# Ceiling-mounted dish serving robot

**Who and why**
- Integrators of automated restaurants need to bring dishes to the table without blocking the aisles. The robot runs on an overhead track and lowers one dish to the guests.
- They connect it to their own ordering system and extend the track themselves.

**Performance**
- House plate: 250 mm across, 48 mm high, 140 mm foot; 3 kg with food. Held on the way, lifted off level by a seated guest.
- Travel at 0.9 m/s or more; lower a dish 1.6 m within 7 s.
- Supply: 24 V DC, 200 W.

**Fit**
- Ceiling at 3.5 m. While travelling, 2.3 m stays clear below. The tray reaches down to 750 mm over the floor.
- Robot within 650 x 600 mm in plan; what comes down to the table within 550 mm across.
- At most 20 kg without track and dish; two people hang it.
- Starter track with 1.75 m of travel, no piece over 3 m. Ceiling anchors: M8 pairs 90 mm apart, every 1.5 m. Later curves: 1 m radius.

**Safety**
- Soup 20 mm below the rim stays in the plate at every normal stop, emergency stop and power cut.
- No single break lets anything fall on guests.
- It does not come down on a head or hand. Nothing round the dish squeezes a finger with over 50 N.
- It withstands a 100 N sideways push on the robot or raised tray.
- Emergency stop to ISO 13850.

**Environment**
- Dining room, 15 to 35 °C, steam, wiped daily. Nothing may drip into food.

**Business**
- 100 a year. Cost aim: US$5,000 with starter track.
- We are a small machine builder: two fitters, and US$25,000 for all tooling.

# The design

# Overhead dish serving robot: design decisions

## 1. What the dining room asks
- The dish is 3 kg and I allow 2.5 kg for the carrier that holds it, so the hoist lifts 5.5 kg, or 54 N.
- I allow 15 kg for the shuttle overhead. Loaded, 20.5 kg runs along the track.
- Spilling sets the braking. At 0.7 m/s² the soup's surface tilts by 0.7/9.81. At 110 mm from the middle it climbs 8 mm, which leaves room for slosh below the 20 mm limit. From 1 m/s that stop takes 1.4 s and 0.7 m.
- The side push acts far below the ceiling, so it loads the hangers more than the weight does.

## 2. One lifting line down to the table
- **Telescopic mast.** The tray must drop from 2.3 m to 0.75 m. Rail, shuttle and tray leave roughly 0.35 m for the nested mast. With a quarter of overlap that takes six moving sections. It loses on height and mass.
- **Three lines.** They keep the tray level, but need three matched drums and hang between guest and plate.
- **One line, chosen.** A 2 mm stainless rope ends on a swivel bearing in the carrier's nose. The carrier can swing at the table. On the way it is drawn into a dock, where three rods press on a silicone ring and a bolt reaches 2.7 mm under the nose.

## 3. A closed rail that keeps wheels and supply inside
- An open beam is simpler, but its running faces and conductors collect dirt over the food. I choose a 74 x 110 mm aluminium extrusion with a 22 mm slot below.
- Two bogies, 250 mm apart, each have two 60 mm load wheels and four guide rollers. They swivel 20° each way; a 1 m curve asks about 7°.
- A 54 mm wide steel lug on each bogie hangs 3 mm over the rail's flanges. If a wheel or axle breaks, the lug lands there.
- Each kingpin hangs on one lock nut. If pin or nut fails, a tether of 3 mm steel rope from the bogie's frame to the chassis holds the shuttle. It has 2 mm of slack, and a swivel of 20° takes up less than 1 mm. The weight of 201 N and the drive wheel's 230 N against the rail both push the chassis down, so a fall of 2 mm gives up to 0.9 J; a test with the nut off must show that rope and chassis take it.
- Copper strips in a PVC carrier bring in 24 V. Over 20 K the PVC grows 2.4 mm more than the rail, so its free end is 4 mm short.

## 4. Travel drive: grip from a spring
- A 60 mm gearbox with a wheel beside it does not fit the rail's inside width of 66 mm, so the drive wheel runs against the rail's underside.
- The spring gives about 150 N. The rocker's 126:68 lever makes that 280 N at the tyre, less about 50 N for the drive's own weight. At a friction of 0.5, 230 N grips 115 N.
- The motor gives 0.32 N m x 12 x 0.9 / 0.040 m = 86 N. Braking needs 20.5 kg x 0.7 = 14 N, plus rolling drag.
- A backup battery keeps the same gentle ramp in a power cut. The spring-applied brake closes afterwards.

## 5. Hoist: slow, held by a brake, weighed
- The drum has a 60 mm pitch diameter, 30 times the rope. A travel of 2,000 mm takes 10.6 of its 14 turns, so more than three stay on.
- Torque: 0.19 N m x 30 x 0.6 = 3.4 N m, or 114 N on the line against 54 N. Speed: 100 rpm x 188 mm = 314 mm/s.
- The motor brake holds 0.2 N m x 30 / 0.030 m = 200 N. I take the same 200 N as the jolt of a sudden stop; friction in the worm can add to it, so a test must confirm that.
- The sheave hangs on a load cell, which stops the hoist when the rods press the dock with 20 N.

## 6. Holding the plate, then letting go
- A deep tray would hold the plate, but fingers could not get under its rim. I use a shallow well for the foot and three petals that close on the rim.
- Three servos would cost more and need matching. One 35 N linear stepper moves a spider and three links instead; 12 mm of stroke turns the petals by about 54°.
- The screw runs back under a hand, and a spring in each link lets a pushed petal give way.
- Three 8 mm rods leave 290 mm between them for the 250 mm plate. In a 200 N jolt each takes 67 N. I use hard-drawn 304 tube, which yields at 500 MPa. With both ends held, a 6 mm rod would see 67 x 156 / 2 / 20.9 mm³ = 250 MPa in the plain tube, but its threaded foot has only about half that section modulus. It would reach yield if the tray's sheet held it rigidly. The M8 feet of the 8 mm rods see 67 x 156 / 2 / 26 mm³ = 200 MPa, and must pass a jolt test.
- The carrier has its own small battery, charged through stem and ring in the dock. No lead hangs beside the rope.

## 7. Seeing hands and stopping
- A sensor in the tray's underside looks down over 60°. It covers the tray's full width from 320 mm below. An area sensor on the shuttle watches the surroundings.
- A stop closes the hoist brake at once and ramps the travel drive down. A timer then cuts its power.

## 8. Making a hundred a year
The tooling budget decides most processes.
- **Moulded:** only the petals (PC-ABS, 300 a year) and the polyurethane tyres. Petals get 6° of side draft.
- **Thermoformed:** tray deck, tray pan, drip pan and covers, all in ABS. All four cover halves come from one tool, so upper and lower shells share a form with 8° of draft.
- **Printed PA12:** hub covers, cup, sensor arm and feed box. Their shapes would each need a mould.
- **Laser-cut and bent:** 5052 chassis and brackets; steel end stops. Bends have an inside radius of one sheet thickness.
- **Milled 6061:** bogie frames, rocker, cheeks, hinge posts, spider, links.
- **Turned:** 303 stem, nose and pins; acetal sheave, dock cone and rope guides; PTFE bushes, which run dry over food.
- **Extruded or sawn:** rail, conductor carrier, copper strips. Hanger posts are sawn tube, welded to laser-cut plates and then zinc plated.
- **Bought:** motors, reducers, brakes, encoders, drives, sensors, batteries, bearings, rollers, latch, tethers, stop buttons, safety contactor, shock absorbers and fasteners.

## 9. Leads
- The bogies' collector leads have slack for the swivel. The control board's leads to units below the chassis pass through three grommets.
- The tray sensor's lead runs through one rod and the neck. Its plug is crimped on after threading.
- Stop button and area sensor sit on a chassis bracket, so the covers carry no leads.

## 10. Assembly and service
1. Slide conductors and slot nuts into the rail and bolt on the hangers.
2. Build the chassis: swivels, electrics, sheave and load cell, dock, travel drive, hoist, then bogies and their tethers.
3. Feed the shuttle into the rail; fit end stops and feed box.
4. Build the carrier: rods into the stem, hub frame, stepper and board, spider, cup, petals, battery hood, tray, then the nose with the rope's swaged end in it.
5. Lead the rope's free end up through the dock and over the sheave, and clamp it in the drum.
6. Slide the cover halves on from the sides. They come off with the shuttle still on its rail. One screw frees the battery hood.

## 11. Check against the brief
- **3 kg dish:** lifting met; 114 N of line force against 54 N. The rods' threaded feet in a sudden stop: to be tested.
- **House plate held and lifted level:** passage met, 290 mm between rods; grip to be tested.
- **Travel speed:** met; 250 rpm x 251 mm allows 1.05 m/s against 0.9.
- **1.6 m in 7 s:** met; 1,600/314 = 5.1 s, which leaves 1.9 s for ramps.
- **24 V, 200 W:** to be tested. The travel drive takes 6 A x 24 V = 144 W, brake and electronics up to 54 W, and the hoist rests meanwhile. The travel drive's 12 A peak and the hoist's 7 A peak must be locked out, as either would pass 200 W.
- **Clear height:** met, 2.64 m against 2.3 m. **Lowest reach:** met, 639 mm against 750 mm.
- **Plan size:** met, 560 x 520 mm within 650 x 600. **Lowered width:** met, 476 mm of 550 across the open petals.
- **Mass:** 17 kg estimated without the second line's reel, the rim sensors and the finger and drip guards; to be weighed with them, and hung by two people in a trial.
- **Track:** met; 1.99 m between stops against 1.75, longest piece 2.58 m of 3, anchors as given. **Curves:** to be tested; the bogies run 51²/2,000 = 1.3 mm inside the channel's middle and the brushes have 1 mm of room, so the copper strips must be offset there.
- **Longer track, ordering system:** open. The model has no joint for rail and conductors yet, and no defined link for orders; both must be designed.
- **Soup:** to be tested; 8 mm without slosh, and a hoist stopped on its way up lets the dish hop 0.314²/19.6 = 5 mm.
- **No fall after a single break:** missed. The lugs cover wheels and axles, and the tethers cover the kingpins and their nuts, but the rope is single. A second line from the stem to its own locking reel must catch the carrier. The reel's jolt, its room in the dock and how the two lines keep from winding round each other when the carrier spins have to be worked out. If a hanger's weld breaks, nothing is shown to keep the rail up, so each post needs a safety rope.
- **Heads and hands:** missed. In the last 320 mm the tray sensor does not see the tray's edge, and the open petals reach further out. Sensors round the tray's rim must watch that band out to the petals' tips; their number has to be worked out.
- **Finger force:** missed. The stepper gives 35 N, but the petals' weight adds to it as they close, and near a hinge the lever is short. With 15 N of weight, 50 N pull on a 15 mm crank, which makes more than 50 N within 15 mm of a hinge, so guards must keep fingers out there; how they clear the turning petals and links has to be worked out. The gap between the spider's arms and the hub plate needs none: it closes as the petals open, with no more than the stepper's 35 N. A tray landing on a finger rests on it with up to 54 N and hits harder at full speed, so the hoist must creep down to the table and the load cell must stop it first.
- **100 N push:** to be tested. The post holds, at 100 N x 840 mm / 5.7 cm³ = 15 MPa against a yield of 235. But the shuttle rocks in its rail until guide rollers and kingpins bear on it, and those contacts and the anchors are unproven; their forces come first, then a push test.
- **Emergency stop:** to be tested. The shuttle's button hangs 2.9 m up, for service only, so two wall buttons and a safety contactor go in the box. The integrator fits the buttons within reach of guests and staff, and they cut the 24 V supply. The stop circuit's performance level is still to be calculated.
- **Temperature:** met for the track, with 4 mm of room for 2.4 mm of growth; motors and electronics under the covers to be tested, also in steam.
- **Wiping and drips:** to be tested. The tray is sealed and a drip pan lies under the reducer, but the petal hinges are open. Steam can condense there and drip on the dish, so they need a drip guard.
- **Cost:** not costed. Few moulds, one cover tool and one petal motor serve it. Parts and tools need quotes against US$5,000 and US$25,000, and a first build must show whether two fitters manage a hundred a year.

The model that follows does not yet have the second line, the hangers' safety ropes, the rim sensors or the finger guards. Each one protects people near the robot, so all must be in place and tested, like the room's stop buttons, before we release it.

design.py (build123d, millimetres) builds the pieces and their assembly, and ends with product, the parts list, where each made piece names the folder of its shop programs. Its other words: bodies: what moves as one, the first standing still; joins: how the copies of a body hold; joints: a tree, each at 0 in the pose drawn; stops: copies that meet at the end of a range; loops: pins that close a linkage; couples: gears, screws, belts and cables; followers: pushed along until they touch; springs: their two ends; cables: drawn only; order: each copy with the way it comes from, and how far; show: about six seconds of the product at work; stands: false if it is held, hung or bolted down; mounted: what a wall, door or bench holds; carries: the load of its use; yearly: how many are made in a year; spec: the ratings, loads, sizes and flows of such a product; drives: what moves each axis; tools: tool points with their payload; unit: two parts of one bought reducer or screw. Part 1 of 4:

FILE: design.py
"""Overhead dish serving robot: a shuttle under a ceiling rail lowers a tray carrier with three petals on one line."""

import functools
import math

from build123d import *


X, Y, Z = Vector(1, 0, 0), Vector(0, 1, 0), Vector(0, 0, 1)
ON_BASE = (Align.CENTER, Align.CENTER, Align.MIN)
PITCH = {2.5: 0.45, 3: 0.5, 4: 0.7, 5: 0.8, 6: 1, 8: 1.25, 10: 1.5, 12: 1.75}  # ISO coarse threads
CLEAR = {2.5: 2.9, 3: 3.4, 4: 4.5, 5: 5.5, 6: 6.6, 8: 9, 10: 11}  # ISO 273 clearance holes
CENTRE = (1.44, 2.5)  # a 60 degree centre hole: radius and depth
LEAD_IN, GLUE_LINE = 0.5, 0.1
PRESS, RING_PRESS = 0.02, 0.01  # what the seat of a pin or key, and of a bearing's outer ring (N7), is under its size
B6001, B6002, B608, B685 = (12, 28, 8, 17.1), (15, 32, 9, 20.4), (8, 22, 7, 12.5), (5, 11, 5, 6.9)  # bore, outside, width, inner ring

# ---------------------------------------------------------------- Carrier: heights from the tray's underside, +x along the first petal
TRAY_Z, CARRIER_TURN = 1.15, -18.5  # the pan's screw heads are the lowest point; the turn about the line
THIRDS, ROD_ANGLES = (0, 120, 240), (60, 180, 300)
TRAY_D, TRAY_H, TRAY_DRAFT, DECK_H, DECK_WALL, PAN_WALL = 370, 33, 3, 8, 2.5, 2
WELL_D, WELL_DEPTH, WELL_SLOPE, MAT_D, MAT_T = 156, 8, 5, 142, 1.5  # takes the 140 mm foot of a plate that is 250 across and 48 high
CHANNEL_MOUTH, CHANNEL_FLOOR, CHANNEL_DEPTH = (58, 168, 80), (94, 134, 38), 22  # for each petal's tip: from radius, to radius, width
DECK_SKIRT, ROD_SEAL, SEAL_SQUEEZE = 22, (11, 13, 1.8), 0.3  # the skirt as formed, before it is trimmed; a grommet's waist, lips and lip thickness, and what it gives on rod and deck
STIFFENER_D, STIFFENER_T, STIFFENER_WEB, STIFFENER_HUB, PAN_SCREW_R, PAN_STANDOFF = 360, 3, 40, 60, 105, 20
STIFFENER_TOP = TRAY_H - WELL_DEPTH - DECK_WALL
PAN_FLOOR = STIFFENER_TOP - PAN_STANDOFF
ROD_D, ROD_R, ROD_BEND, ROD_TOP = 8, 172, 128, 253  # with M8 feet: M6 ones could yield in a jolt
ROD_FOOT, ROD_THREAD, ROD_END, ROD_BORE = 9, 18, 3, 2
ROD_SCREW_R, ROD_SCREW_L, DOG, DOG_HOLE = 9.5, 12, (2.5, 2), 2.6  # an ISO 4028 M4 set screw clamps each rod, and its dog point stands in the rod's wall
TRAY_EYE_L, TRAY_EYE_HEAD = 12, (22, 1.5)  # the sensor that looks down from the middle of the pan
COLLAR_Z, COLLAR_D, COLLAR_H, STEM_D, STEM_H, NECK_D = 238.5, 32, 27, 26, 49, 12
NECK_H, NECK_THREAD, NECK_SPIGOT, NECK_BORE, TAG_T, TAG_REACH = 16, 10, 10, 5, 0.5, 17  # M10 x 1
NECK_FLATS, NECK_PLAY, NECK_LAND, NECK_RELIEF = 8, 0.04, 2.8, (8.6, 1.5)  # two flats on a plain land clock the hub to the rods within half a degree
NOSE_THREAD, STEM_FLOOR, STEM_RECESS, WIRE_HOLE, WIRE_R = 16, 24, (23, 28, 32), 1.6, 10.6  # M16 x 1, and the charging wire's way
INSULATOR_H, RING_H, BAND_H, LATCH_BAND_D = 4.5, 3, 7, 20
RING_BORE, SOLDER_HOLE, RING_PIN, RING_PIN_AT, RING_PIN_SEAT = 18, 1, (1.5, 10), (-10.4, 0), 3  # a ceramic dowel keys ring and insulator to the stem, and the latch band keeps it in
RING_Z = COLLAR_Z + STEM_H + INSULATOR_H
NOSE_Z = RING_Z + RING_H + BAND_H
NOSE_STRAIGHT, NOSE_H, NOSE_TIP_D, NOSE_R, SLEEVE_D, SLEEVE_H = 8, 26, 11, 45, 10, 20
NOSE_SPIGOT, NOSE_THREAD_L, NOSE_ROOF, SWIVEL_Z, NOSE_EYE = 29.5, 17.5, 10, -23, 3.5
SLEEVE_SEAT, SLEEVE_GRIP, SLEEVE_BELL = (7, 12), 0.06, (30, 12)  # its seat in the nose; radius and length of its bell mouth, which takes 23 degrees of tilt
NOSE_LOCK = (120, 38)  # angle and height of the set screw that locks the nose
TERMINAL_D, TERMINAL_HEAD, BUFFER_TRAVEL = B685[0] - 0.05, (6.8, 5), 7  # it slips into the swivel, which rests on its head
TERMINAL_L = NOSE_ROOF - SWIVEL_Z - BUFFER_TRAVEL  # a hard pull lands it on the nose's roof, which spares swivel and spring
NOSE_CLIP = (8.8, 11.4)  # snap ring SB 11, bore and groove: it has no lugs, so the terminal's head passes it with 1 mm all round
BUFFER_SPRING = dict(wire=1.5, outer=10.5, active_coils=9, free_length=34.5, fitted_length=NOSE_ROOF - SWIVEL_Z - B685[2])

HUB_Z, HUB_PLATE_T, HUB_H, HUB_SIDE, HUB_CORNER, HUB_EDGE = 171.5, 3, 55, 34, 44, 4  # top of the plate; to the long and the short faces
LOBE_X, LOBE_W, LOBE_H, LOBE_R, HUB_SEAM = -100, 50, 30.5, 18, (5, 2)
HUB_FOOT_EDGE = 0.6  # the seam between the covers and the bare plate
HUB_WALL, POST_T, POST_W, POST_X, POST_SCREW = 2, 6, 18, 27.5, (31, 6)
POST_BACK = HUB_CORNER - HUB_WALL - 0.4
GUIDE_R, GUIDE_D, GUIDE_L, GUIDE_PLAY, GUIDE_BUSH, GUIDE_WAY = 36, 6, 60, 0.15, (9, 32), 7  # three pins take the spider's tilt and twist, and leave the stepper only thrust
POST_H = COLLAR_Z - NECK_H - HUB_PLATE_T - HUB_Z
HUB_SCREWS, HOOD_SCREW, HOOD_GAP = [(29.5, 15.5), (29.5, -15.5)], (-94, 0), 0.3
LEAD_WINDOW, LEAD_WINDOW_Z = (5, 8), 20  # passes the dish sensor's JST ZH plug
STEPPER, STEPPER_L, STEPPER_PILOT, STEPPER_HOLES = 28, 32, 22, 23  # NEMA 11
STEPPER_ROD, STEPPER_ROD_L, STEPPER_END = 4.76, 37, 9  # its 3/16 inch lead screw runs right through it, and has an M3 end
HUB_BOARD, HUB_BOARD_X, HUB_BOARD_HOLES, HUB_STANDOFF = (62, 40), -55, [(-26, -15.5), (15, 15.5)], 8
HUB_CELL, HUB_CELL_X = (45, 24, 11), -65
HINGE, CRANK, LINK_L, SPIDER_PIN = (50, 198), (65, 197), 35, 60  # radius and height of the petal's pins
SPIDER_Z = CRANK[1] - math.sqrt(LINK_L**2 - (CRANK[0] - SPIDER_PIN) ** 2)
PIN_D, PIN_PLAY, EYE_R, FORK_W, FORK_SLOT, SPIDER_T, CUP_D, CUP_H = 4, 0.05, 5, 14, 6.3, 11, 52, 16.5
CUP_REACH, CUP_STEP_D, CUP_STEP_H, CUP_STEP_X = 50, 16, 11, -16  # the cup runs on under the lobe, and has a small round step below
SPIDER_HUB, SPIDER_WELL, CUP_SCREW_R, CUP_FOOT, SPIDER_STROKE = 45, (10, 7), 16, 5, 12
CUP_FLOOR, CUP_GAP, SKIRT_H, SKIRT_PLAY = 1.6, 0.4, SPIDER_STROKE + 1.5, 0.5  # the cup's skirts never leave their slots in the plate, so its rim opens no gap for a finger
TAIL_H, TAIL_SCREWS, TAIL_SINK = HUB_Z - HUB_PLATE_T - SPIDER_Z + SPIDER_T / 2 + CUP_FOOT, [(-36, 0), (-64, 0)], 2
LIMIT_AT, LIMIT_L, LIMIT_WASHER, LIMIT_WAY, LIMIT_WELL = (-17.5, 0), 20, (3.2, 7, 0.5), 5, 8  # a washer on a standoff ends the spider's stroke
LIMIT_Z = HUB_Z - LIMIT_L
LINK_PIN, LINK_GIVE, LINK_LOST, LINK_BORE = 3, 12.3, 0.3, 4.2  # a petal that is pushed down gives way until it is closed
LINK_SPRING = dict(wire=0.6, outer=4, active_coils=24, free_length=35.5, fitted_length=29.5)  # 7 N against the petal's 3.5 N
LINK_SEAT = LINK_L - LINK_PIN / 2 - LINK_SPRING["fitted_length"]
ROOT_TOP, ROOT_T, ROOT_W, ROOT_BEVEL, ROOT_SCREW = 208, 3, 28, 4, (63, 10.3)
PETAL_ROWS = [  # along the petal: radius, height of its back, half width, height of its rim
    (46, 210.5, 15.5, 208), (52, 216, 16, 208), (60, 221.5, 16, 208), (71, 225.5, 16, 208), (85, 226.5, 16, 213), (102, 224.5, 17, 212.5),
    (122, 220, 19, 209), (142, 213.5, 23, 204), (161, 205, 29, 196.5), (178, 196, 35, 188.5), (193, 186.5, 38.5, 179.5), (206, 177, 39.5, 170.5),
    (217, 167.5, 37.5, 162), (226, 159.5, 32, 154), (232, 154, 24, 148.5), (236, 150, 15, 145), (238, 148, 7, 143.5)]
PETAL_CROWN, PAD_R, PAD_SLOPE, PAD = 450, 230, 42, (16, 6)
PETAL_WALL, PETAL_SEAT, PETAL_BLADE, PETAL_DRAFT = 3, 3, 12, 6  # the rows at which the root's flat seat ends and the solid tip begins
LINER, LINER_AT, LINER_SLOPE, LINER_BEND = (28, 16, 4), (200, 0, 177.5), 37, 130  # the rubber in the petal's hollow that meets the plate's rim
EYE_AT, EYE_SLOPE, EYE_D, EYE_L, EYE_SCREWS = (64.5, 20, 162), 48, 8, 46, (29.5, 43)  # the dish sensor, an M8 barrel

# ---------------------------------------------------------------- Track: heights from the running surface
RUN_Z, CEILING = TRAY_Z + 3200 - 1030, 300  # in the room the rail is 3200 and the lowered tray 1030 over the floor
RAIL_L, RAIL_W, RAIL_H, RAIL_WALL, RAIL_FLANGE, RAIL_SLOT, RAIL_ROOF = 2550, 74, 110, 4, 5, 22, 82
RAIL_TOP, NUT_SLOT, NUT_ROOM, RAIL_RIB = RAIL_H - RAIL_FLANGE, 10, 20, 3  # T-slot for M8 nuts
STRIP, STRIP_Y, STRIP_Z, CARRIER_W, CARRIER_LEDGE = (8, 2), 20, 76, 60, 79.5  # conductors and their insulator; the rail's flanges lie under them and catch the brushes' dust
BRACKET_T, HANGER_X, HANGER, HANGER_HOLES, HANGER_VENT = 4, 750, (120, 70, 6), 90, 12
HANGER_TUBE, HANGER_WALL, HANGER_CORNER, HANGER_L = 50, 2, 4, CEILING - RAIL_TOP - 2 * HANGER[2]  # EN 10219 tube: 100 N sideways on the docked tray ask 15 MPa of it
STOP_LEG, STOP_GAP, STOP_SCREWS, TARGET_OUT, TARGET_FOOT = 70, 4, (22, 52), 70, -100  # the end stop runs on down as a target for the rangefinders
DAMPER_D, DAMPER_L, DAMPER_IN, DAMPER_STROKE, DAMPER_NUT = 20, 156, 76, 50, 7  # M20 x 1.5; it takes the 10 J of a run at full speed with 200 N
STOP_OUT, FEED_Z, FEED_HOLE, FEED_SCREWS = STOP_GAP + BRACKET_T, STRIP_Z + STRIP[1] / 2, 14, [(28, 57), (-28, 57)]
FEED, FEED_WALL, FEED_LID, FEED_X, FEED_LID_SCREWS, PLUG_D = (64, 70, 32), 3, 2, 14, [(50, 28), (50, -28)], 16  # the terminals lie FEED_X outside the end stop
FEED_FLOOR, PLUG_Z, STRIP_SHORT, STRIP_TAIL, RING_TERMINAL_T = 62, 79, 4, 7, 0.8
CARRIER_SHORT = 4  # at the feed end: the PVC grows more with heat than the rail, from its fixed point at the cap
MARK_X, MARK_Y, MARK_Z, MARK_W, MARK_T, MARK_PITCH = 65, 70, 8, 80, 2, 40

# ---------------------------------------------------------------- Shuttle: heights from the running surface
BOGIE_X, BOGIE_SWING, FRAME_L, FRAME_W, FRAME_ARM, FRAME_SPAN, FRAME_Z, FRAME_H = 125, 20, 128, 22, 26, 54, 18, 26
FRAME_TOP, FRAME_LEAD_X, FRAME_LEAD_D = FRAME_Z + FRAME_H, -31, 12.5  # the collector's XT30 plug passes this hole
WHEEL_D, WHEEL_HUB_D, WHEEL_LIP, SHIM_T, AXLE_L = 60, 48, 1.5, 0.5, 63
TYRE_FLAT = 0.15  # what a tyre gives on the rail
WHEEL_Y, WHEEL_W = FRAME_W / 2 + SHIM_T, 2 * B6001[2] + WHEEL_LIP
ROLLER_D, ROLLER_W, ROLLER_X, ROLLER_Y, SPACER = 30, 11, 51, 17.6, (8.2, 12, 3.5)
LUG_T, LUG_FOOT, LUG_SCREWS, BUFFER, BUFFER_Z = 3, 3, [(8, 24), (-8, 24)], 15, 36
COLLECTOR, COLLECTOR_HEAD, COLLECTOR_SCREW_X, BRUSH = (22, 21, 18), (22, 52, 10), 17, (12, 4, 12)  # its head spans the wheels
TRAVEL = RAIL_L / 2 + STOP_GAP - DAMPER_IN - BOGIE_X - FRAME_L / 2 - LUG_T - BUFFER
KINGPIN_D, KINGPIN_THREAD, SWIVEL_D, SWIVEL_H, SWIVEL_FLANGE, SWIVEL_PCD = 18, 16, 36, 49, (58, 6), 47
CHASSIS_TOP, CHASSIS_T, CHASSIS_L, CHASSIS_W, CHASSIS_LIP = -100, 3, 420, 352, 22
TONGUE_X, TONGUE_W, TONGUE_H, RANGER_Z, SENSOR_D = 238, 100, 48, -72, 18
UNDER = CHASSIS_TOP - CHASSIS_T
SWIVEL_BASE = UNDER - SWIVEL_FLANGE[1]
GROMMETS, GROMMET_HOLE = [(-85, 147), (-25, 147), (-78, 26)], 24
TETHER_X, TETHER_D, TETHER_HEAD, TETHER_STUD = 36, 3, (6, 20, 11, 3), (30, 20, 13)  # outward from the kingpin; shank and head; the stud's length, its thread, and its reach below the chassis's top face

DRIVE_D, DRIVE_HUB_D, DRIVE_W, DRIVE_WEB, SHAFT_D, KEY = 80, 68, 44, 30, 14, (5, 25)  # DIN 6885 key
DRIVE_Z = -RAIL_FLANGE - DRIVE_D / 2
ROCKER_Y, ROCKER_T, ROCKER_R, PIVOT, PIVOT_EYE, PRELOAD = -28, 10, 32, (68, 18), 13, (-58, -15)  # from the wheel's axis; the pivot lies close under the rail, so the tyre grips both ways
GEAR_PILOT, GEAR_PCD, GEAR_INPUT, GEAR_FLANGE, TRAVEL_RATIO = 40, 52, 72, 44, 12
BLOCK, BLOCK_SCREWS, BUSH = (32, 48, 86), (20, 34), (12, 16, 12, 22, 2)
PIN_COLLAR, PIN_FLATS, PIN_FLOAT = (22, 5), 19, 0.1  # the nut draws the rocker against this collar, which a spanner holds
BLOCK_Y = ROCKER_Y + PIN_COLLAR[1] + PIN_FLOAT + BUSH[4] + BLOCK[1] / 2
SPRING_WASHER = (6.4, 18, 1.6)  # ISO 7093
DRIVE_SPRING = dict(wire=2.2, outer=16, active_coils=8, free_length=54, fitted_length=DRIVE_Z + PRELOAD[1] - CHASSIS_TOP - SPRING_WASHER[2])  # 230 N at the tyre
MOTOR, MOTOR_PILOT, MOTOR_PCD, MOTOR_FLANGE, MOTOR_SHAFT, TRAVEL_MOTOR_L, HOIST_MOTOR_L = 60, 50, 70, 7, 8, 66, 54  # 60 mm servo frame
BRAKE_D, BRAKE_L, BRAKE_PCD, ENCODER_D, ENCODER_L, ENCODER_PCD = 56, 26, 47, 38, 22, 46

DRUM_X, DRUM_Z, DRUM_PITCH_D, DRUM_TURNS, DRUM_LEAD, DRUM_RELIEF, DRUM_FLANGE = 220, -180, 60, 14, 2.5, 4.5, (70, 3)
ROPE_D, GROOVE, HOIST_STROKE, HOIST_RATIO = 2, (1, 0.9), 2000, 30  # the groove's depth and floor
HOIST_Y = 3.5  # the working turns lie evenly about the sheave, for a fleet angle of 4 degrees
DRUM_BOSS = 28  # a cone at each end keeps a wall over the keyway, and meets only the bearing's inner ring
DRUM_BARREL = DRUM_TURNS * DRUM_LEAD + 2 * DRUM_RELIEF
ANCHOR_D, ANCHOR_FLOOR, CLAMP_R, CLAMP_L, ANCHOR_Z = 2.3, 15, 20, 16, (DRUM_BARREL - DRUM_RELIEF) / 2  # the rope's end and its set screw
CHEEK_Y, CHEEK_T, CHEEK_R, CHEEK_SCREWS, WORM_BOLTS, WORM_OFFSET, WORM_W, WORM_FLANGE = 28, 12, 40, 32, (56, 28), 30, 50, 52
KEEPER_D, KEEPER_Z, KEEPER_PIN, ENCODER_STUB, ENCODER_GAP = 20, 41.5, 6, 16, 0.5  # the shaft's shoulder runs clear of the encoder's case
SHEAVE_Z, SHEAVE_D, SHEAVE_W, SHEAVE_GROOVE, SHEAVE_X = -164, 66, 12, 4, DRUM_PITCH_D / 2
SHEAVE_CLIP, GUARD_PIN, GUARD_R = 23, 3, 35.1  # DIN 472 groove for a 22 mm bore; the pin keeps a slack rope in its groove
CELL, CELL_HOLES, CELL_SPACER, FORK_LEG, FORK_BRIDGE, FORK_L = (80, 12.7), (5, 20), 5, 5, 6, 28  # bar load cell
CELL_STOP_GAP = 0.4  # under the flanged nuts on the fork's screws: from 500 N they land on the chassis and spare the cell
CELL_FIT, CELL_FREE, CELL_NUT_FLANGE = 5.1, 7.5, (10, 0.8)  # close holes let the live end stray 1.1 mm at most, and its screws have 1.75 all round
CELL_END, FORK_TOP, FORK_GAP = SHEAVE_X + sum(CELL_HOLES) / 2, UNDER - CELL_SPACER - CELL[1], B608[2] + 2 * SPACER[2]
POST_D, DOCK_POSTS, DOCK_POST_L, DOCK_PLATE = 10, (68, 60), 100, (84, 76, 3)
DOCK_TOP = UNDER - DOCK_POST_L - DOCK_PLATE[2]
DOCK_D, DOCK_L, DOCK_MOUTH, DOCK_BORE, DOCK_PCD, DOCK_PAD, WIPER = 56, 97, 56, 26.6, 40, (66, 6), (20, 2.5)
FAIRLEAD_EYE, FAIRLEAD_BELL, DOCK_EYE, DOCK_BLEND = 5, (8, 3), 12, 10  # a slanting rope bears on rounded acetal only, and passes the dock plate by 3 mm
WIPER_FLOOR = 0.4 - WIPER[1]
FAIRLEAD_FLOOR = WIPER_FLOOR - FAIRLEAD_BELL[1]
DOCK_GUIDE, PAD_PROUD, PAD_LIP, PROBE_R = 75, 1.2, (0.6, 0.8), DOCK_BORE / 2 + 0.3  # the switches are set to 0.6 from the nose
DOCKED = DOCK_TOP - DOCK_L - PAD_PROUD - ROD_TOP - ROD_D / 2  # the tray's underside, when the rods lie against the pad
PAID_OUT = RUN_Z + DOCKED - TRAY_Z
DOCK_FLAT, DOCK_FLAT_L = 25.5, 81  # four seats for the solenoid and the nuts
BOLT_D, BOLT_DROP, LATCH_STROKE = 4, 1.25, 4  # the bolt lies so far under the nose's shoulder, and further above the ring than the pad gives
LATCH_Z = DOCKED + NOSE_Z - BOLT_DROP - BOLT_D / 2
DOCK_PORTS = {"latch": (180, LATCH_Z, 12), "plus": (90, DOCKED + RING_Z + (RING_H + PAD_PROUD) / 2, 5), "minus": (270, DOCKED + RING_Z - 10, 5),
              "docked": (0, LATCH_Z, 8), "entry": (0, LATCH_Z - 15.5, 8)}  # angle, height, thread

COVER_L, COVER_W, COVER_H, COVER_CORNER, COVER_EDGE, COVER_DRAFT, COVER_WALL, COVER_SEAM, COVER_GAP = 560, 520, 139.5, 180, 60, 8, 2, -150, 1
COVER_TOP, COVER_FOOT = COVER_SEAM + COVER_GAP / 2 + COVER_H, COVER_SEAM - COVER_GAP / 2 - COVER_H
HALF_POSTS, BOWL_POSTS, WHEEL_WINDOW, KINGPIN_WINDOW, DOCK_WINDOW = [(0, 154), (190, 62), (-190, 62)], [(140, 154), (-140, 154), (20, 58)], (90, 84), 80, 84
EYE_WINDOW = 24  # in front of each M18 sensor
UPPER_POSTS, LOWER_POSTS = ([(side * x, side * y) for side in (1, -1) for x, y in half] for half in (HALF_POSTS, BOWL_POSTS))
LOOK_DOWN, STOP_BUTTON = (-243, 0, -240), (-180, 0, COVER_FOOT + COVER_WALL + 1)  # this sensor watches round the landing place; what the tray hides from it, the tray's own sensor sees
BUTTON_WINDOW, BUTTON_HOLE = 32, 22.3  # in the lower covers' seam; IEC 60947-5-1 panel hole
PANEL_T, PANEL_WEB, PANEL_EDGE, PANEL_TABS, PANEL_FEET = 3, 26, -18, (26, 40), [(-170, 42), (-220, 42)]  # the bracket that carries both
DRIP_PAN, DRIP_WALL, DRIP_AT = (130, 110, 36), 1.5, (215, 60)
BOARD, BOARD_AT, BOARD_STANDOFF = (170, 84), (-72, 88), 10
BOARD_HOLES = [(x, y) for x in (-80, 0, 80) for y in (-24, 24)]
SOCKETS = {  # along the board's two long edges
    "rear ranger": (-74, -35), "travel brake": (-61, -35), "rear collector": (-44, -35), "front collector": (-27, -35), "hoist drive": (-7, -34), "travel drive": (17, -34),
    "front ranger": (40, -35), "tag reader": (56, -35), "stop mark": (72, -35), "stop button": (-72, 35), "look down": (-59, 35), "battery": (-44, 35), "latch": (-28.5, 35),
    "drum encoder": (-13, 35), "charge": (12, 35), "hoist brake": (24, 35), "entry": (37, 35), "docked": (52, 35), "load cell": (68, 35)}
HUB_SOCKETS = {"stepper": (26, -10), "charge": (26, 2), "dish": (26, 10), "tray": (25, 15.5), "cell": (14, -15)}
DRIVER, DRIVER_SCREWS, TRAVEL_DRIVER_AT, HOIST_DRIVER_AT = (90, 62, 26), 70, (115, -105), (-105, -105)
BATTERY, BATTERY_AT = (100, 56, 38), (-105, 100)
READER_TOP, READER_T, READER_FOOT = -35, 2, 112


# ================================================================ Helpers
def at(origin, z_dir=Z, x_dir=None):
    return Plane(origin=origin, z_dir=z_dir, x_dir=x_dir).location


def polar(radius, angle):
    return radius * math.cos(math.radians(angle)), radius * math.sin(math.radians(angle))


def ring_of(pcd, count, first=45):
    return [polar(pcd / 2, first + 360 * k / count) for k in range(count)]


def corners(length, width, x=0, y=0):
    return [(x + i * length / 2, y + j * width / 2) for i in (1, -1) for j in (1, -1)]


def half_section(*points):
    """A turned outline through (radius, z); a third number chamfers that corner."""
    path = []
    for before, here, after in zip(points[-1:] + points[:-1], points, points[1:] + points[:1]):
        corner = Vector(here[:2])
        path += [corner + (Vector(p[:2]) - corner).normalized() * here[2] for p in (before, after)] if len(here) > 2 else [corner]
    with BuildSketch(Plane.XZ) as sketch:
        with BuildLine():
            Polyline(*path, close=True)
        make_face()
    return sketch.sketch


def folded(plane, points, t):
    """The section of a strip with square bends of inside radius t, along its middle line."""
    points = [Vector(p) for p in points]
    lefts = [Z.cross(b - a).normalized() * t / 2 for a, b in zip(points, points[1:])]
    shifts = [lefts[0], *(a + b for a, b in zip(lefts, lefts[1:])), lefts[-1]]
    with BuildSketch(plane) as sketch:
        with BuildLine():
            Polyline(*(p + s for p, s in zip(points, shifts)), *[p - s for p, s in zip(points, shifts)][::-1], close=True)
        make_face()
        for point, a, b in zip(points[1:], lefts, lefts[1:]):
            inward = (a + b) * math.copysign(1, a.cross(b).Z)
            fillet(sketch.vertices().sort_by_distance(point + inward)[0], t)
            fillet(sketch.vertices().sort_by_distance(point - inward)[0], 2 * t)
    return sketch.sketch


def holes(d, depth, places, along=-Z):
    with Locations(*(at(p, along) for p in places)):
        Cylinder(d / 2, depth, align=ON_BASE, mode=Mode.SUBTRACT)


def tapped(d, depth, places, along=-Z):
    """Blind threads, each with its core hole three pitches deeper."""
    holes(d, depth, places, along)
    holes(d - PITCH[d], depth + 3 * PITCH[d], places, along)


def sinks(d, mouth, places, along=-Z):
    """90 degree countersinks and lead-ins, from mouth down to d."""
    with Locations(*(at(p, along) for p in places)):
        Cone(mouth / 2, d / 2, (mouth - d) / 2, align=ON_BASE, mode=Mode.SUBTRACT)


def level(points, z):
    return [(x, y, z) for x, y in points]


def keyway(d, start, length):
    """DIN 6885 in a hub, along z, on the +x side."""
    with Locations((0, 0, start)):
        Box(d / 2 + 2.3, KEY[0], length, align=(Align.MIN, Align.CENTER, Align.MIN), mode=Mode.SUBTRACT)


def key_seat(d, middle):
    """DIN 6885 in a shaft, along z, on the +x side."""
    with BuildSketch(Plane.YZ.offset(d / 2 - 3)) as seat:
        with Locations((0, middle)):
            SlotOverall(KEY[1], KEY[0] - PRESS, rotation=90)
    extrude(seat.sketch, amount=5, mode=Mode.SUBTRACT)


def revolved(*points):
    with BuildPart() as part:
        revolve(half_section(*points), Axis.Z)
    return part.part


def drilled(d, length):
    """A drilled hole with its point, from its shoulder outward."""
    return revolved((0, -0.3 * d), (d / 2, 0), (d / 2, length), (0, length))


def tube(bore, outside, length):
    return revolved((bore / 2, 0), (outside / 2, 0), (outside / 2, length), (bore / 2, length))


def bell_mouth(eye, radius, length):
    """A rope's way that widens from its eye along an arc."""
    mouth = (eye / 2 + radius - math.sqrt(radius**2 - length**2), length)
    with BuildPart() as bell:
        with BuildSketch(Plane.XZ):
            with BuildLine():
                TangentArc((eye / 2, 0), mouth, tangent=(0, 1))
                Polyline(mouth, (0, length), (0, 0), (eye / 2, 0))
            make_face()
        revolve(axis=Axis.Z)
    return bell.part


def coil(spring):
    return tube(spring["outer"] - 2 * spring["wire"], spring["outer"], spring["fitted_length"])


# ================================================================ Carrier
def channel(inset):
    """The hollow that a closing petal's tip dips into."""
    with BuildPart() as hollow:
        for (start, end, width), depth, corner in ((CHANNEL_MOUTH, 0, 24), (CHANNEL_FLOOR, CHANNEL_DEPTH, 10)):
            with BuildSketch(Plane.XY.offset(DECK_H - inset - depth)):
                with Locations(((start + end) / 2, 0)):
                    RectangleRounded(end - start + 0.7 * inset, width + 0.7 * inset, corner + 0.35 * inset)
        loft()
    return hollow.part


def deck_body(inset):
    radius, top, lean = TRAY_D / 2 - inset, DECK_H - inset, math.tan(math.radians(TRAY_DRAFT))
    well = WELL_D / 2 + 0.55 * inset
    with BuildPart() as body:
        revolve(half_section((0, -DECK_SKIRT), (radius + DECK_SKIRT * lean, -DECK_SKIRT), (radius - top * lean, top), (well, top), (well - WELL_SLOPE, top - WELL_DEPTH), (0, top - WELL_DEPTH)), Axis.Z)
        fillet(body.edges().group_by(Axis.Z)[-1].sort_by(SortBy.LENGTH)[-1], 3.5 - inset)
        with PolarLocations(0, 3):
            add(channel(inset), mode=Mode.SUBTRACT)
        fillet([e for e in body.edges() if math.hypot(e.center().X, e.center().Y) < well and e.bounding_box().size.Z > 1 and e.geom_type != GeomType.LINE], 5 - inset)
    return body.part


def make_tray_deck():
    with BuildPart() as deck:
        add(deck_body(0))
        add(deck_body(DECK_WALL), mode=Mode.SUBTRACT)
        with Locations((0, 0, -DECK_SKIRT)):
            add(tube(2 * ROD_R, 2 * TRAY_D, DECK_SKIRT), mode=Mode.SUBTRACT)
        chamfer(deck.edges().filter_by(GeomType.CIRCLE).sort_by(SortBy.RADIUS)[-1], 0.4)
        holes(ROD_SEAL[0], DECK_H, level([polar(ROD_R, a) for a in ROD_ANGLES], DECK_H))
    return deck.part


PAN_H = TRAY_H - DECK_H - GLUE_LINE - PAN_FLOOR + PAN_WALL


def pan_body(inset):
    radius, top = TRAY_D / 2 - 0.5 - inset, PAN_H - inset
    with BuildPart() as body:
        revolve(half_section((0, 0), (radius, 0), (radius - top * math.tan(math.radians(TRAY_DRAFT)), top), (0, top)), Axis.Z)
        fillet(body.edges().group_by(Axis.Z)[-1], 4.5 - inset)
    return body.part


def make_tray_pan():
    """Mouth down, as it lies on its tool."""
    with BuildPart() as pan:
        add(pan_body(0))
        add(pan_body(PAN_WALL), mode=Mode.SUBTRACT)
        holes(CLEAR[3], PAN_H, level([polar(PAN_SCREW_R, a) for a in ROD_ANGLES], PAN_H))
        holes(SENSOR_D + 0.4, PAN_WALL, [(0, 0, PAN_H)])
    return pan.part


def make_stiffener():
    with BuildPart() as stiffener:
        with BuildSketch() as plan:
            Circle(STIFFENER_HUB)
            with PolarLocations(STIFFENER_D / 4, 3, ROD_ANGLES[0]):
                Rectangle(STIFFENER_D / 2, STIFFENER_WEB)
            fillet(plan.vertices(), 5)
        extrude(amount=STIFFENER_T)
        holes(CLEAR[8], STIFFENER_T, level([polar(ROD_R, a) for a in ROD_ANGLES], STIFFENER_T))
        holes(4.2, STIFFENER_T, level([polar(PAN_SCREW_R, a) for a in ROD_ANGLES], STIFFENER_T))  # M3 clinch standoffs
    return stiffener.part


def make_mat():
    with BuildPart() as mat:
        Cylinder(MAT_D / 2, MAT_T, align=ON_BASE)
    return mat.part


def make_rod():
    with BuildPart() as rod:
        with BuildLine(Plane.XZ):
            FilletPolyline((ROD_R, ROD_FOOT), (ROD_R, ROD_TOP), (ROD_END, ROD_TOP), radius=ROD_BEND)
        with BuildSketch(Plane.XY.offset(ROD_FOOT)):
            with Locations((ROD_R, 0)):
                Circle(ROD_D / 2)
                Circle(ROD_BORE / 2, mode=Mode.SUBTRACT)
        sweep()
        holes(DOG_HOLE, ROD_D, [(ROD_SCREW_R, 0, ROD_TOP)])
    return rod.part


def stem_section():
    end, (recess, low, high) = -NECK_H - NECK_SPIGOT, STEM_RECESS
    land, (core, relief) = -NECK_H - NECK_LAND, NECK_RELIEF
    return half_section((NECK_BORE / 2, end), (NECK_THREAD / 2, end, 0.7), (NECK_THREAD / 2, land - relief), (core / 2, land - relief), (core / 2, land), (NECK_THREAD / 2, land),
                        (NECK_THREAD / 2, -NECK_H), (NECK_D / 2, -NECK_H), (NECK_D / 2, 0),
                        (COLLAR_D / 2, 0, 0.8), (COLLAR_D / 2, COLLAR_H, 1.2), (STEM_D / 2, COLLAR_H), (STEM_D / 2, STEM_H, 0.3), (NOSE_THREAD / 2, STEM_H),
                        (NOSE_THREAD / 2, high), (recess / 2, high), (recess / 2, low), (7.5, low), (7.5, STEM_FLOOR), (NECK_BORE / 2, STEM_FLOOR))


def make_stem():
    """Stem, rod collar and neck in one piece, hollow for the charging wire and the tray sensor's lead."""
    with BuildPart() as stem:
        revolve(stem_section(), Axis.Z)
        for angle in ROD_ANGLES:
            holes(ROD_D + GLUE_LINE, COLLAR_D / 2, [(0, 0, ROD_TOP - COLLAR_Z)], polar(1, angle))
            holes(4, ROD_TOP - COLLAR_Z, [(*polar(ROD_SCREW_R, angle), 0)], Z)  # M4 set screws
        holes(WIRE_HOLE, STEM_H - STEM_RECESS[2], [(WIRE_R, 0, STEM_H)])
        with Locations((*RING_PIN_AT, STEM_H - RING_PIN_SEAT)):
            add(drilled(RING_PIN[0] + PIN_PLAY, RING_PIN_SEAT), mode=Mode.SUBTRACT)
        holes(3, STEM_D / 2, [(0, 0, NOSE_LOCK[1])], polar(1, NOSE_LOCK[0]))  # M3
        with Locations((0, 0, -NECK_H)), PolarLocations((NECK_FLATS - NECK_PLAY) / 2, 2):
            Box(2, NECK_THREAD, NECK_SPIGOT, align=(Align.MIN, Align.CENTER, Align.MAX), mode=Mode.SUBTRACT)
    return stem.part


def insulator_section():
    bore, spigot, top = NOSE_THREAD / 2 + 0.05, RING_BORE / 2 - 0.05, INSULATOR_H + RING_H - 0.2
    return half_section((bore, 0), (STEM_D / 2 - 0.3, 0), (STEM_D / 2 - 0.3, INSULATOR_H), (spigot, INSULATOR_H), (spigot, top), (bore, top))


def make_insulator():
    with BuildPart() as insulator:
        revolve(insulator_section(), Axis.Z)
        holes(WIRE_HOLE, INSULATOR_H, [(WIRE_R, 0, INSULATOR_H)])
        holes(RING_PIN[0] + PIN_PLAY, INSULATOR_H, [(*RING_PIN_AT, INSULATOR_H)])
    return insulator.part


def ring_section():
    return half_section((RING_BORE / 2, 0), (STEM_D / 2, 0), (STEM_D / 2, RING_H, 0.3), (RING_BORE / 2, RING_H))


def make_charging_ring():
    """The charging wire's bare end comes up through the stem, and is soldered flush in the small hole."""
    with BuildPart() as ring:
        revolve(ring_section(), Axis.Z)
        holes(SOLDER_HOLE, RING_H, [(WIRE_R, 0, RING_H)])
        holes(RING_PIN[0] + PIN_PLAY, RING_H, [(*RING_PIN_AT, RING_H)])
    return ring.part


def make_latch_band():
    """The upper insulator; the dock's latch enters beside it, under the nose."""
    with BuildPart() as band:
        Cylinder(LATCH_BAND_D / 2, BAND_H, align=ON_BASE)
        holes(NOSE_THREAD + 0.1, BAND_H, [(0, 0, BAND_H)])
    return band.part


def make_nose():
    seat, groove, socket, floor = B685[1] / 2 + 0.02, NOSE_CLIP[1] / 2, SLEEVE_SEAT[0] / 2, NOSE_H - SLEEVE_SEAT[1] - 1
    with BuildPart() as nose:
        with BuildSketch(Plane.XZ):
            with BuildLine():
                RadiusArc((STEM_D / 2, NOSE_STRAIGHT), (NOSE_TIP_D / 2, NOSE_H), -NOSE_R)
                Polyline((NOSE_TIP_D / 2, NOSE_H), (socket + 0.3, NOSE_H), (socket, NOSE_H - 0.3), (socket, floor), (NOSE_EYE / 2, floor), (NOSE_EYE / 2, NOSE_ROOF),
                         (seat, NOSE_ROOF), (seat, SWIVEL_Z), (groove, SWIVEL_Z), (groove, SWIVEL_Z - 1.1), (seat, SWIVEL_Z - 1.1), (seat, 0.4 - NOSE_SPIGOT), (seat + 0.4, -NOSE_SPIGOT),
                         (NOSE_THREAD / 2 - 0.7, -NOSE_SPIGOT), (NOSE_THREAD / 2, 0.7 - NOSE_SPIGOT), (NOSE_THREAD / 2, 0), (STEM_D / 2, 0), (STEM_D / 2, NOSE_STRAIGHT))
            make_face()
        revolve(axis=Axis.Z)
    return nose.part


def make_rope_sleeve():
    """Stands on the nose's tip; the rope of a tilted carrier lies in its bell mouth, and touches no steel."""
    spigot, foot = (SLEEVE_SEAT[0] + SLEEVE_GRIP) / 2, -SLEEVE_SEAT[1]
    with BuildPart() as sleeve:
        revolve(half_section((NOSE_EYE / 2, foot), (spigot, foot, LEAD_IN), (spigot, 0), (SLEEVE_D / 2, 0), (SLEEVE_D / 2, SLEEVE_H), (NOSE_EYE / 2, SLEEVE_H)), Axis.Z)
        with Locations((0, 0, SLEEVE_H - SLEEVE_BELL[1])):
            add(bell_mouth(NOSE_EYE, *SLEEVE_BELL), mode=Mode.SUBTRACT)
    return sleeve.part


def hub_plan(inset):
    """A triangle with cut corners."""
    side, corner = HUB_SIDE - inset, HUB_CORNER - inset
    half = (side - corner / 2) / math.sin(math.radians(60))
    with BuildSketch() as plan:
        Polygon(*(Vector(corner, y).rotate(Axis.Z, a) for a in THIRDS for y in (-half, half)), align=None)
        fillet(plan.vertices(), HUB_EDGE - inset)
    return plan.sketch


def lobe_plan(inset):
    with BuildSketch() as plan:
        with Locations(((LOBE_X + inset) / 2, 0)):
            RectangleRounded(-LOBE_X - inset, LOBE_W - 2 * inset, LOBE_R - inset)
    return plan.sketch


def skirt_plan(play=0.0):
    """The cup's wall between the spider's arms, on the two sides that the tail leaves open."""
    with BuildSketch() as plan:
        Circle(CUP_D / 2 + play)
        Circle(CUP_D / 2 - HUB_WALL - play, mode=Mode.SUBTRACT)
        with PolarLocations(CUP_D / 2, 3):
            Rectangle(CUP_D / 2, FORK_W + 2 * (CUP_GAP - play), mode=Mode.SUBTRACT)
        split(bisect_by=Plane.YZ.offset(-CUP_D / 4))
    return plan.sketch


POST_HOLES = [tuple(Vector(POST_SCREW[0], side * POST_SCREW[1]).rotate(Axis.Z, a))[:2] for a in THIRDS for side in (1, -1)]
GUIDES = [polar(GUIDE_R, a) for a in THIRDS]
PLATE_SCREWS = [*POST_HOLES, *HUB_SCREWS, HOOD_SCREW]
STEPPER_SCREWS = corners(STEPPER_HOLES, STEPPER_HOLES)
HUB_STANDOFFS = [(HUB_BOARD_X + x, y) for x, y in HUB_BOARD_HOLES]
HUB_CLINCHES = [*HUB_STANDOFFS, *TAIL_SCREWS, LIMIT_AT]


def make_hub_plate():
    with BuildPart() as plate:
        extrude(hub_plan(0) + lobe_plan(0), amount=HUB_PLATE_T)
        holes(STEPPER_PILOT + 0.3, HUB_PLATE_T, [(0, 0, 0)], Z)
        extrude(skirt_plan(SKIRT_PLAY), amount=HUB_PLATE_T, mode=Mode.SUBTRACT)
        holes(GUIDE_WAY, HUB_PLATE_T, level(GUIDES, 0), Z)
        holes(4.2, HUB_PLATE_T, level(HUB_CLINCHES, 0), Z)  # M3 clinch standoffs and nuts
        for size, places in ((3, PLATE_SCREWS), (2.5, STEPPER_SCREWS)):
            holes(CLEAR[size], HUB_PLATE_T, level(places, 0), Z)
            sinks(CLEAR[size], 2.24 * size, level(places, 0), Z)
    return plate.part


def make_hub_yoke():
    with BuildPart() as yoke:
        with BuildSketch() as plan:
            with PolarLocations(POST_BACK / 2, 3):
                Rectangle(POST_BACK, POST_W + 3)
            fillet([v for v in plan.vertices() if Vector(v).length < POST_X], 10)
            fillet([v for v in plan.vertices() if Vector(v).length > POST_X], 2)
            with BuildSketch(mode=Mode.SUBTRACT) as neck:
                Circle(NECK_THREAD / 2 + 0.4)
                Rectangle(NECK_FLATS, NECK_D, mode=Mode.INTERSECT)
                fillet(neck.vertices(), 1.6)
        extrude(amount=HUB_PLATE_T)
        holes(CLEAR[3], HUB_PLATE_T, level(POST_HOLES, 0), Z)
    return yoke.part


def make_hinge_post():
    """Lies flat: x is the radius, y the height over the hub plate. The open petal's root stops on the land behind the eye, and the bore takes a guide bush."""
    x, y, land = HINGE[0], HINGE[1] - HUB_Z, ROOT_TOP - ROOT_T - HUB_Z
    with BuildPart() as post:
        with BuildSketch() as side:
            with BuildLine():
                low, high = (Vector(x, y) + Vector(polar(EYE_R, angle)) for angle in (-45, 60))
                Polyline(high, (high.X - (land - high.Y) * math.tan(math.radians(60)), land), (POST_BACK, land), (POST_BACK, POST_H), (POST_X, POST_H), (POST_X, 0), (HUB_CORNER, 0),
                         (HUB_CORNER, low.Y - low.X + HUB_CORNER), low)
                ThreePointArc(low, (x + EYE_R, y), high)
            make_face()
            fillet(side.vertices().sort_by_distance((POST_BACK, land))[0], 2.2)
            fillet(side.vertices().sort_by_distance((HUB_CORNER, y - 13))[0], 4)
        extrude(amount=POST_T / 2, both=True)
        with Locations((POST_X, 0)):
            Box(POST_BACK - POST_X, POST_H, POST_W, align=(Align.MIN, Align.MIN, Align.CENTER))
        holes(PIN_D + PIN_PLAY, POST_T, [(x, y, POST_T / 2)])
        holes(GUIDE_WAY, POST_H, [(GUIDE_R, 0, 0)], Y)
        with Locations(at((GUIDE_R, GUIDE_BUSH[1], 0), -Y)):
            add(drilled(GUIDE_BUSH[0] + PIN_PLAY, GUIDE_BUSH[1]), mode=Mode.SUBTRACT)
        for height, along in ((0, Y), (POST_H, -Y)):
            tapped(3, 7, [(POST_SCREW[0], height, hand * POST_SCREW[1]) for hand in (1, -1)], along)
    return post.part


def make_guide_bush():
    """Lies between its bore's shoulder and the hub plate, and runs dry."""
    bore, outside, length = (GUIDE_D + GUIDE_PLAY) / 2, GUIDE_BUSH[0] / 2, GUIDE_BUSH[1]
    with BuildPart() as bush:
        revolve(half_section((bore, 0, 0.3), (outside, 0, 0.3), (outside, length), (bore, length)), Axis.Z)
    return bush.part


def hub_shell(plan, height, inset):
    with BuildPart() as body:
        extrude(plan, amount=height - inset)
        fillet(body.edges().group_by(Axis.Z)[-1], 2.5 - inset)
        if not inset:
            chamfer(body.edges().group_by(Axis.Z)[0], HUB_FOOT_EDGE)
    return body.part


def insert_bosses(places):
    """For M3 inserts."""
    with Locations(*places):
        Cylinder(4.5, 10, align=ON_BASE)
    holes(4, 7, level(places, 0), Z)


def make_battery_hood():
    """The hub's lobe. Its tongue lies in the cover's window and one screw holds it, so battery and board come out by themselves."""
    with BuildPart() as hood:
        add(hub_shell(lobe_plan(0), LOBE_H, 0))
        add(hub_shell(lobe_plan(HUB_WALL), LOBE_H, HUB_WALL), mode=Mode.SUBTRACT)
        split(bisect_by=Plane.YZ.offset(-HUB_SIDE - HOOD_GAP), keep=Keep.BOTTOM)
        with Locations((-HUB_SIDE - 5, 0, LOBE_H - HUB_WALL)):
            Box(5 - HOOD_GAP, LOBE_W - 2 * HUB_WALL - 2 * HOOD_GAP, HUB_WALL, align=(Align.MIN, Align.CENTER, Align.MAX))
            with Locations((0, 0, -HOOD_GAP)):
                Box(8, LOBE_W - 2 * HUB_WALL - 2 * HOOD_GAP, HUB_WALL - HOOD_GAP, align=(Align.MIN, Align.CENTER, Align.MAX))
        insert_bosses([HOOD_SCREW])
    return hood.part


def make_hub_cover():
    with BuildPart() as cover:
        add(hub_shell(hub_plan(0), HUB_H, 0))
        add(hub_shell(hub_plan(HUB_WALL), HUB_H, HUB_WALL), mode=Mode.SUBTRACT)
        with Locations((-HUB_SIDE, 0)):  # the window to the hood
            Box(3 * HUB_WALL, LOBE_W - 2 * HUB_WALL, LOBE_H - HUB_WALL, align=ON_BASE, mode=Mode.SUBTRACT)
        insert_bosses(HUB_SCREWS)
        holes(NECK_D + 0.6, HUB_WALL, [(0, 0, HUB_H)])
        with PolarLocations(HUB_CORNER, 3):  # the hinge lugs come through
            Box(3 * HUB_WALL, POST_T + 0.6, ROOT_TOP - HUB_Z, align=ON_BASE, mode=Mode.SUBTRACT)
        with Locations(*(Rot(0, 0, a) * Pos(HUB_SIDE, 0) for a in (60, -60))):  # a flute down each open face, on a rib inside
            with Locations((-HUB_WALL, 0)):
                Box(HUB_SEAM[1], HUB_SEAM[0] + 2 * HUB_WALL, HUB_H - HUB_WALL / 2, align=(Align.MAX, Align.CENTER, Align.MIN))
            Box(2 * HUB_SEAM[1], HUB_SEAM[0], HUB_H, align=ON_BASE, mode=Mode.SUBTRACT)
        with Locations(Rot(0, 0, 60) * Pos(HUB_SIDE, 0, LEAD_WINDOW_Z)):
            Box(5 * HUB_WALL, *LEAD_WINDOW, mode=Mode.SUBTRACT)
    return cover.part


def make_spider():
    reach = SPIDER_PIN + EYE_R
    with BuildPart() as spider:
        with BuildSketch() as plan:
            Circle(SPIDER_HUB / 2)
            with PolarLocations(reach / 2, 3):
                Rectangle(reach, FORK_W)
            fillet([v for v in plan.vertices() if Vector(v).length < SPIDER_HUB], 3.2)
            with PolarLocations(reach, 3):
                SlotOverall(4 * EYE_R + 2 * FORK_SLOT, FORK_SLOT, mode=Mode.SUBTRACT)
        extrude(amount=SPIDER_T / 2, both=True)
        for angle in THIRDS:
            holes(LINK_PIN - PRESS, FORK_W, [Vector(SPIDER_PIN, FORK_W / 2).rotate(Axis.Z, angle)], -Y.rotate(Axis.Z, angle))
        holes(GUIDE_D - PRESS, SPIDER_T, level(GUIDES, SPIDER_T / 2))
        holes(CLEAR[3], SPIDER_T, [(0, 0, SPIDER_T / 2)])
        holes(*SPIDER_WELL, [(0, 0, -SPIDER_T / 2)], Z)
        holes(LIMIT_WAY, SPIDER_T, [(*LIMIT_AT, SPIDER_T / 2)])
        holes(LIMIT_WELL, SPIDER_T, [(*LIMIT_AT, LIMIT_Z + SPIDER_STROKE - SPIDER_Z)])
        holes(3, SPIDER_T, level([polar(CUP_SCREW_R, a) for a in THIRDS], SPIDER_T / 2))
        tapped(3, 8, [(x, FORK_W / 2, 0) for x in EYE_SCREWS], -Y)
    return spider.part


def tail_plan(inset):
    with BuildSketch() as plan:
        with Locations((-CUP_REACH / 2, 0)):
            SlotCenterToCenter(CUP_REACH, CUP_D - 2 * inset)
        Circle(CUP_D / 2 + CUP_GAP + inset, mode=Mode.SUBTRACT)
        with PolarLocations(CUP_D / 2, 3):
            Rectangle(CUP_D, FORK_W + 2 * (CUP_GAP + inset), mode=Mode.SUBTRACT)
    return plan.faces().sort_by(Axis.X)[0]

def make_cup():
    """Goes up and down with the spider."""
    screws = [polar(CUP_SCREW_R, a) for a in THIRDS]
    with BuildPart() as cup:
        Cylinder(CUP_D / 2, CUP_H, align=ON_BASE)
        chamfer(cup.edges().group_by(Axis.Z)[0], 1)
        holes(CUP_D - 2 * HUB_WALL, CUP_H, [(0, 0, CUP_FLOOR)], Z)
        extrude(Pos(0, 0, CUP_H) * skirt_plan(), amount=SKIRT_H)
        with Locations((CUP_STEP_X, 0, -CUP_STEP_H)):
            add(revolved((0, 0), (CUP_STEP_D / 2, 0, 0.6), (CUP_STEP_D / 2, CUP_STEP_H), (0, CUP_STEP_H)))
        holes(CUP_STEP_D - 2 * HUB_WALL, CUP_STEP_H, [(CUP_STEP_X, 0, HUB_WALL)])
        with Locations(*screws):
            Cylinder(5, CUP_FOOT, align=ON_BASE)
        with Locations((0, 0, CUP_FOOT)), PolarLocations(CUP_D / 2, 3):
            Box(CUP_D / 2, FORK_W + 2 * CUP_GAP, CUP_H, align=ON_BASE, mode=Mode.SUBTRACT)
        holes(CLEAR[3], CUP_FOOT, level(screws, 0), Z)
        sinks(CLEAR[3], 2.24 * 3, level(screws, 0), Z)
    return cup.part


def make_cup_tail():
    """The cup's outline runs on in it under the lobe. It is fast to the hub plate, and the cup slides along its hollow end."""
    with BuildPart() as tail:
        extrude(tail_plan(0), amount=TAIL_H)
        chamfer(tail.edges().group_by(Axis.Z)[0], 1)
        extrude(Pos(0, 0, CUP_FLOOR) * tail_plan(HUB_WALL), amount=TAIL_H, mode=Mode.SUBTRACT)
        with Locations(*TAIL_SCREWS):
            Cylinder(5, TAIL_H, align=ON_BASE)
        holes(CLEAR[3], TAIL_H, level(TAIL_SCREWS, 0), Z)
        holes(6.5, TAIL_SINK, level(TAIL_SCREWS, 0), Z)
    return tail.part


def link_slot():
    with BuildSketch() as slot:
        with Locations((LINK_L + (LINK_LOST - LINK_GIVE) / 2, 0)):
            SlotCenterToCenter(LINK_GIVE + LINK_LOST, LINK_PIN + 2 * PIN_PLAY)
    return slot.sketch


def make_link():
    """Its origin is the petal's pin; a spring in its bore holds the spider's pin at the far end of a slot."""
    with BuildPart() as link:
        with BuildSketch():
            with Locations((LINK_L / 2, 0)):
                SlotCenterToCenter(LINK_L, 2 * EYE_R)
        extrude(amount=POST_T)
        holes(PIN_D + PIN_PLAY, POST_T, [(0, 0, POST_T)])
        extrude(link_slot(), amount=POST_T, mode=Mode.SUBTRACT)
        with Locations(at((LINK_SEAT, 0, POST_T / 2), X)):
            add(drilled(LINK_BORE, LINK_L + EYE_R), mode=Mode.SUBTRACT)
    return link.part


def make_petal_root():
    """Its origin lies on the hinge."""
    top, reach, drop = ROOT_TOP - HINGE[1], CRANK[0] - HINGE[0] + EYE_R, CRANK[1] - HINGE[1] - EYE_R
    with BuildPart() as root:
        with BuildSketch(Plane.XZ) as side:
            with Locations(((reach - EYE_R) / 2, (top + drop) / 2)):
                Rectangle(reach + EYE_R, top - drop)
            chamfer(side.vertices().group_by(Axis.Y)[0], ROOT_BEVEL)
        extrude(amount=FORK_W / 2, both=True)
        with Locations(((reach - EYE_R) / 2, 0, top - ROOT_T)):
            Box(reach + EYE_R, ROOT_W, ROOT_T, align=ON_BASE)
            Box(2 * reach, FORK_SLOT, 2 * top, align=(Align.CENTER, Align.CENTER, Align.MAX), mode=Mode.SUBTRACT)
        holes(PIN_D - PRESS, FORK_W, [(0, FORK_W / 2, 0), (CRANK[0] - HINGE[0], FORK_W / 2, CRANK[1] - HINGE[1])], -Y)
        holes(CLEAR[3], ROOT_T, [(ROOT_SCREW[0] - HINGE[0], side * ROOT_SCREW[1], top) for side in (1, -1)])
    return root.part


def blade_rim(radius):
    """The flat underside of the petal's tip."""
    start, _, _, height = PETAL_ROWS[PETAL_BLADE]
    return radius, height - (radius - start) * math.tan(math.radians(PAD_SLOPE))


PAD_PLACE = at((PAD_R, 0, blade_rim(PAD_R)[1]), (math.sin(math.radians(PAD_SLOPE)), 0, math.cos(math.radians(PAD_SLOPE))), Y)
LINER_PLACE = at(LINER_AT, (math.sin(math.radians(LINER_SLOPE)), 0, math.cos(math.radians(LINER_SLOPE))), Y)
PETAL_INSERTS = [(ROOT_SCREW[0], side * ROOT_SCREW[1], ROOT_TOP) for side in (1, -1)]


def petal_form(wall=0):
    """A crowned back with rounded, drafted sides, lofted on past the rim; with a wall, the room under it."""
    rows, lean = PETAL_ROWS[:PETAL_BLADE + 1] if wall else PETAL_ROWS, math.tan(math.radians(PETAL_DRAFT))
    with BuildPart() as form:
        for k, (radius, back, half, rim) in enumerate(rows):
            before, after = PETAL_ROWS[max(k - 1, 0)], PETAL_ROWS[min(k + 1, len(PETAL_ROWS) - 1)]
            sag, corner = 0.5 + half**2 / (2 * PETAL_CROWN), min(0.55 * (back - rim - 1), 5) * (0.6 if wall else 1)
            top = back - wall * math.hypot(1, (after[1] - before[1]) / (after[0] - before[0])) * (1.6 if k == PETAL_BLADE else 1)
            side = lambda z: (half - wall - (z - rim) * lean, z)
            knee, floor = side(top - sag), side(rim - 9)
            shoulder = (knee[0] - corner, top - sag * (knee[0] - corner) / (knee[0] + corner))
            with BuildSketch(Plane.YZ.offset(radius)):
                with BuildLine():
                    Bezier((-shoulder[0], shoulder[1]), (0, 2 * top - shoulder[1]), shoulder)
                    for hand in (1, -1):
                        points = [(hand * y, z) for y, z in (shoulder, knee, side(knee[1] - corner), floor)]
                        Bezier(*points[:3])
                        Line(*points[2:])
                    Line(floor, (-floor[0], floor[1]))
                make_face()
        loft()
    return form.part


def under_petal():
    """All that lies below the rim, where the mould parts."""
    rim, start, end = [(radius, height) for radius, _, _, height in PETAL_ROWS], (10, ROOT_TOP), blade_rim(270)
    with BuildPart() as below:
        with BuildSketch(Plane.XZ):
            with BuildLine():
                Spline(*rim[PETAL_SEAT:PETAL_BLADE + 1], tangents=(polar(1, 35), polar(1, -PAD_SLOPE)))
                Polyline(rim[PETAL_BLADE], end, (end[0], 90), (start[0], 90), start, rim[PETAL_SEAT])
            make_face()
        extrude(amount=70, both=True)
    return below.part


def petal_posts(radius, height, draft):
    """The bosses for two M3 inserts, or the pins that core them."""
    with BuildPart() as posts:
        with Locations(*PETAL_INSERTS):
            Cone(radius, radius + height * math.tan(math.radians(draft)), height, align=ON_BASE)
    return posts.part


def petal_room():
    return petal_form(PETAL_WALL) - petal_posts(4.4, 16, 1) + petal_posts(2, 11, -0.5)


def make_petal():
    with BuildPart() as petal:
        add(petal_form())
        add(under_petal(), mode=Mode.SUBTRACT)
        add(petal_room(), mode=Mode.SUBTRACT)
    return petal.part


def petal_liner():
    """A flat self-adhesive strip, as it lies in the petal's hollow."""
    with BuildPart() as liner:
        with Locations(LINER_PLACE):
            Box(LINER[1], LINER[0], 3 * LINER[2])
            with Locations((0, 0, -LINER[2] - LINER_BEND)):
                Cylinder(LINER_BEND, 2 * LINER[1], rotation=(0, 90, 0), mode=Mode.SUBTRACT)
        add(petal_form(PETAL_WALL + GLUE_LINE), mode=Mode.INTERSECT)
    return liner.part


EYE_PLACE = at(Vector(EYE_AT) - Z * SPIDER_Z, (math.cos(math.radians(EYE_SLOPE)), 0, math.sin(math.radians(EYE_SLOPE))), Y)


def make_sensor_arm():
    """Its origin is the spider's."""
    first, last = EYE_SCREWS[0] - 3.5, EYE_SCREWS[1] + 10
    with BuildPart() as arm:
        with Locations(((first + last) / 2, FORK_W / 2, 0)):
            Box(last - first, 3, SPIDER_T, align=(Align.CENTER, Align.MIN, Align.CENTER))
        with BuildSketch(Plane.XY.offset(-SPIDER_T / 2)):
            Polygon((last - 6.5, FORK_W / 2 + 1), (last + 2, FORK_W / 2 + 1), (EYE_AT[0] + 3, EYE_AT[1] - 6.5), (EYE_AT[0] + 3, EYE_AT[1] + 6.5), (last + 2, EYE_AT[1] + 6.5), align=None)
        extrude(amount=3.5)
        with Locations(EYE_PLACE):
            Cylinder(EYE_D / 2 + 2, 7)
            Cylinder(EYE_D / 2 + 0.1, EYE_L, mode=Mode.SUBTRACT)
        holes(CLEAR[3], 3, [(x, FORK_W / 2, 0) for x in EYE_SCREWS], Y)
    return arm.part


def board_blank(size, screws):
    with BuildPart() as board:
        with BuildSketch():
            RectangleRounded(*size, 3)
        extrude(amount=1.6)
        holes(3.2, 1.6, level(screws, 1.6))
    return board.part


def make_hub_board():
    return board_blank(HUB_BOARD, HUB_BOARD_HOLES)


# ================================================================ Track
def both_sides(*half):
    return [*half, *((-y, z) for y, z in reversed(half))]
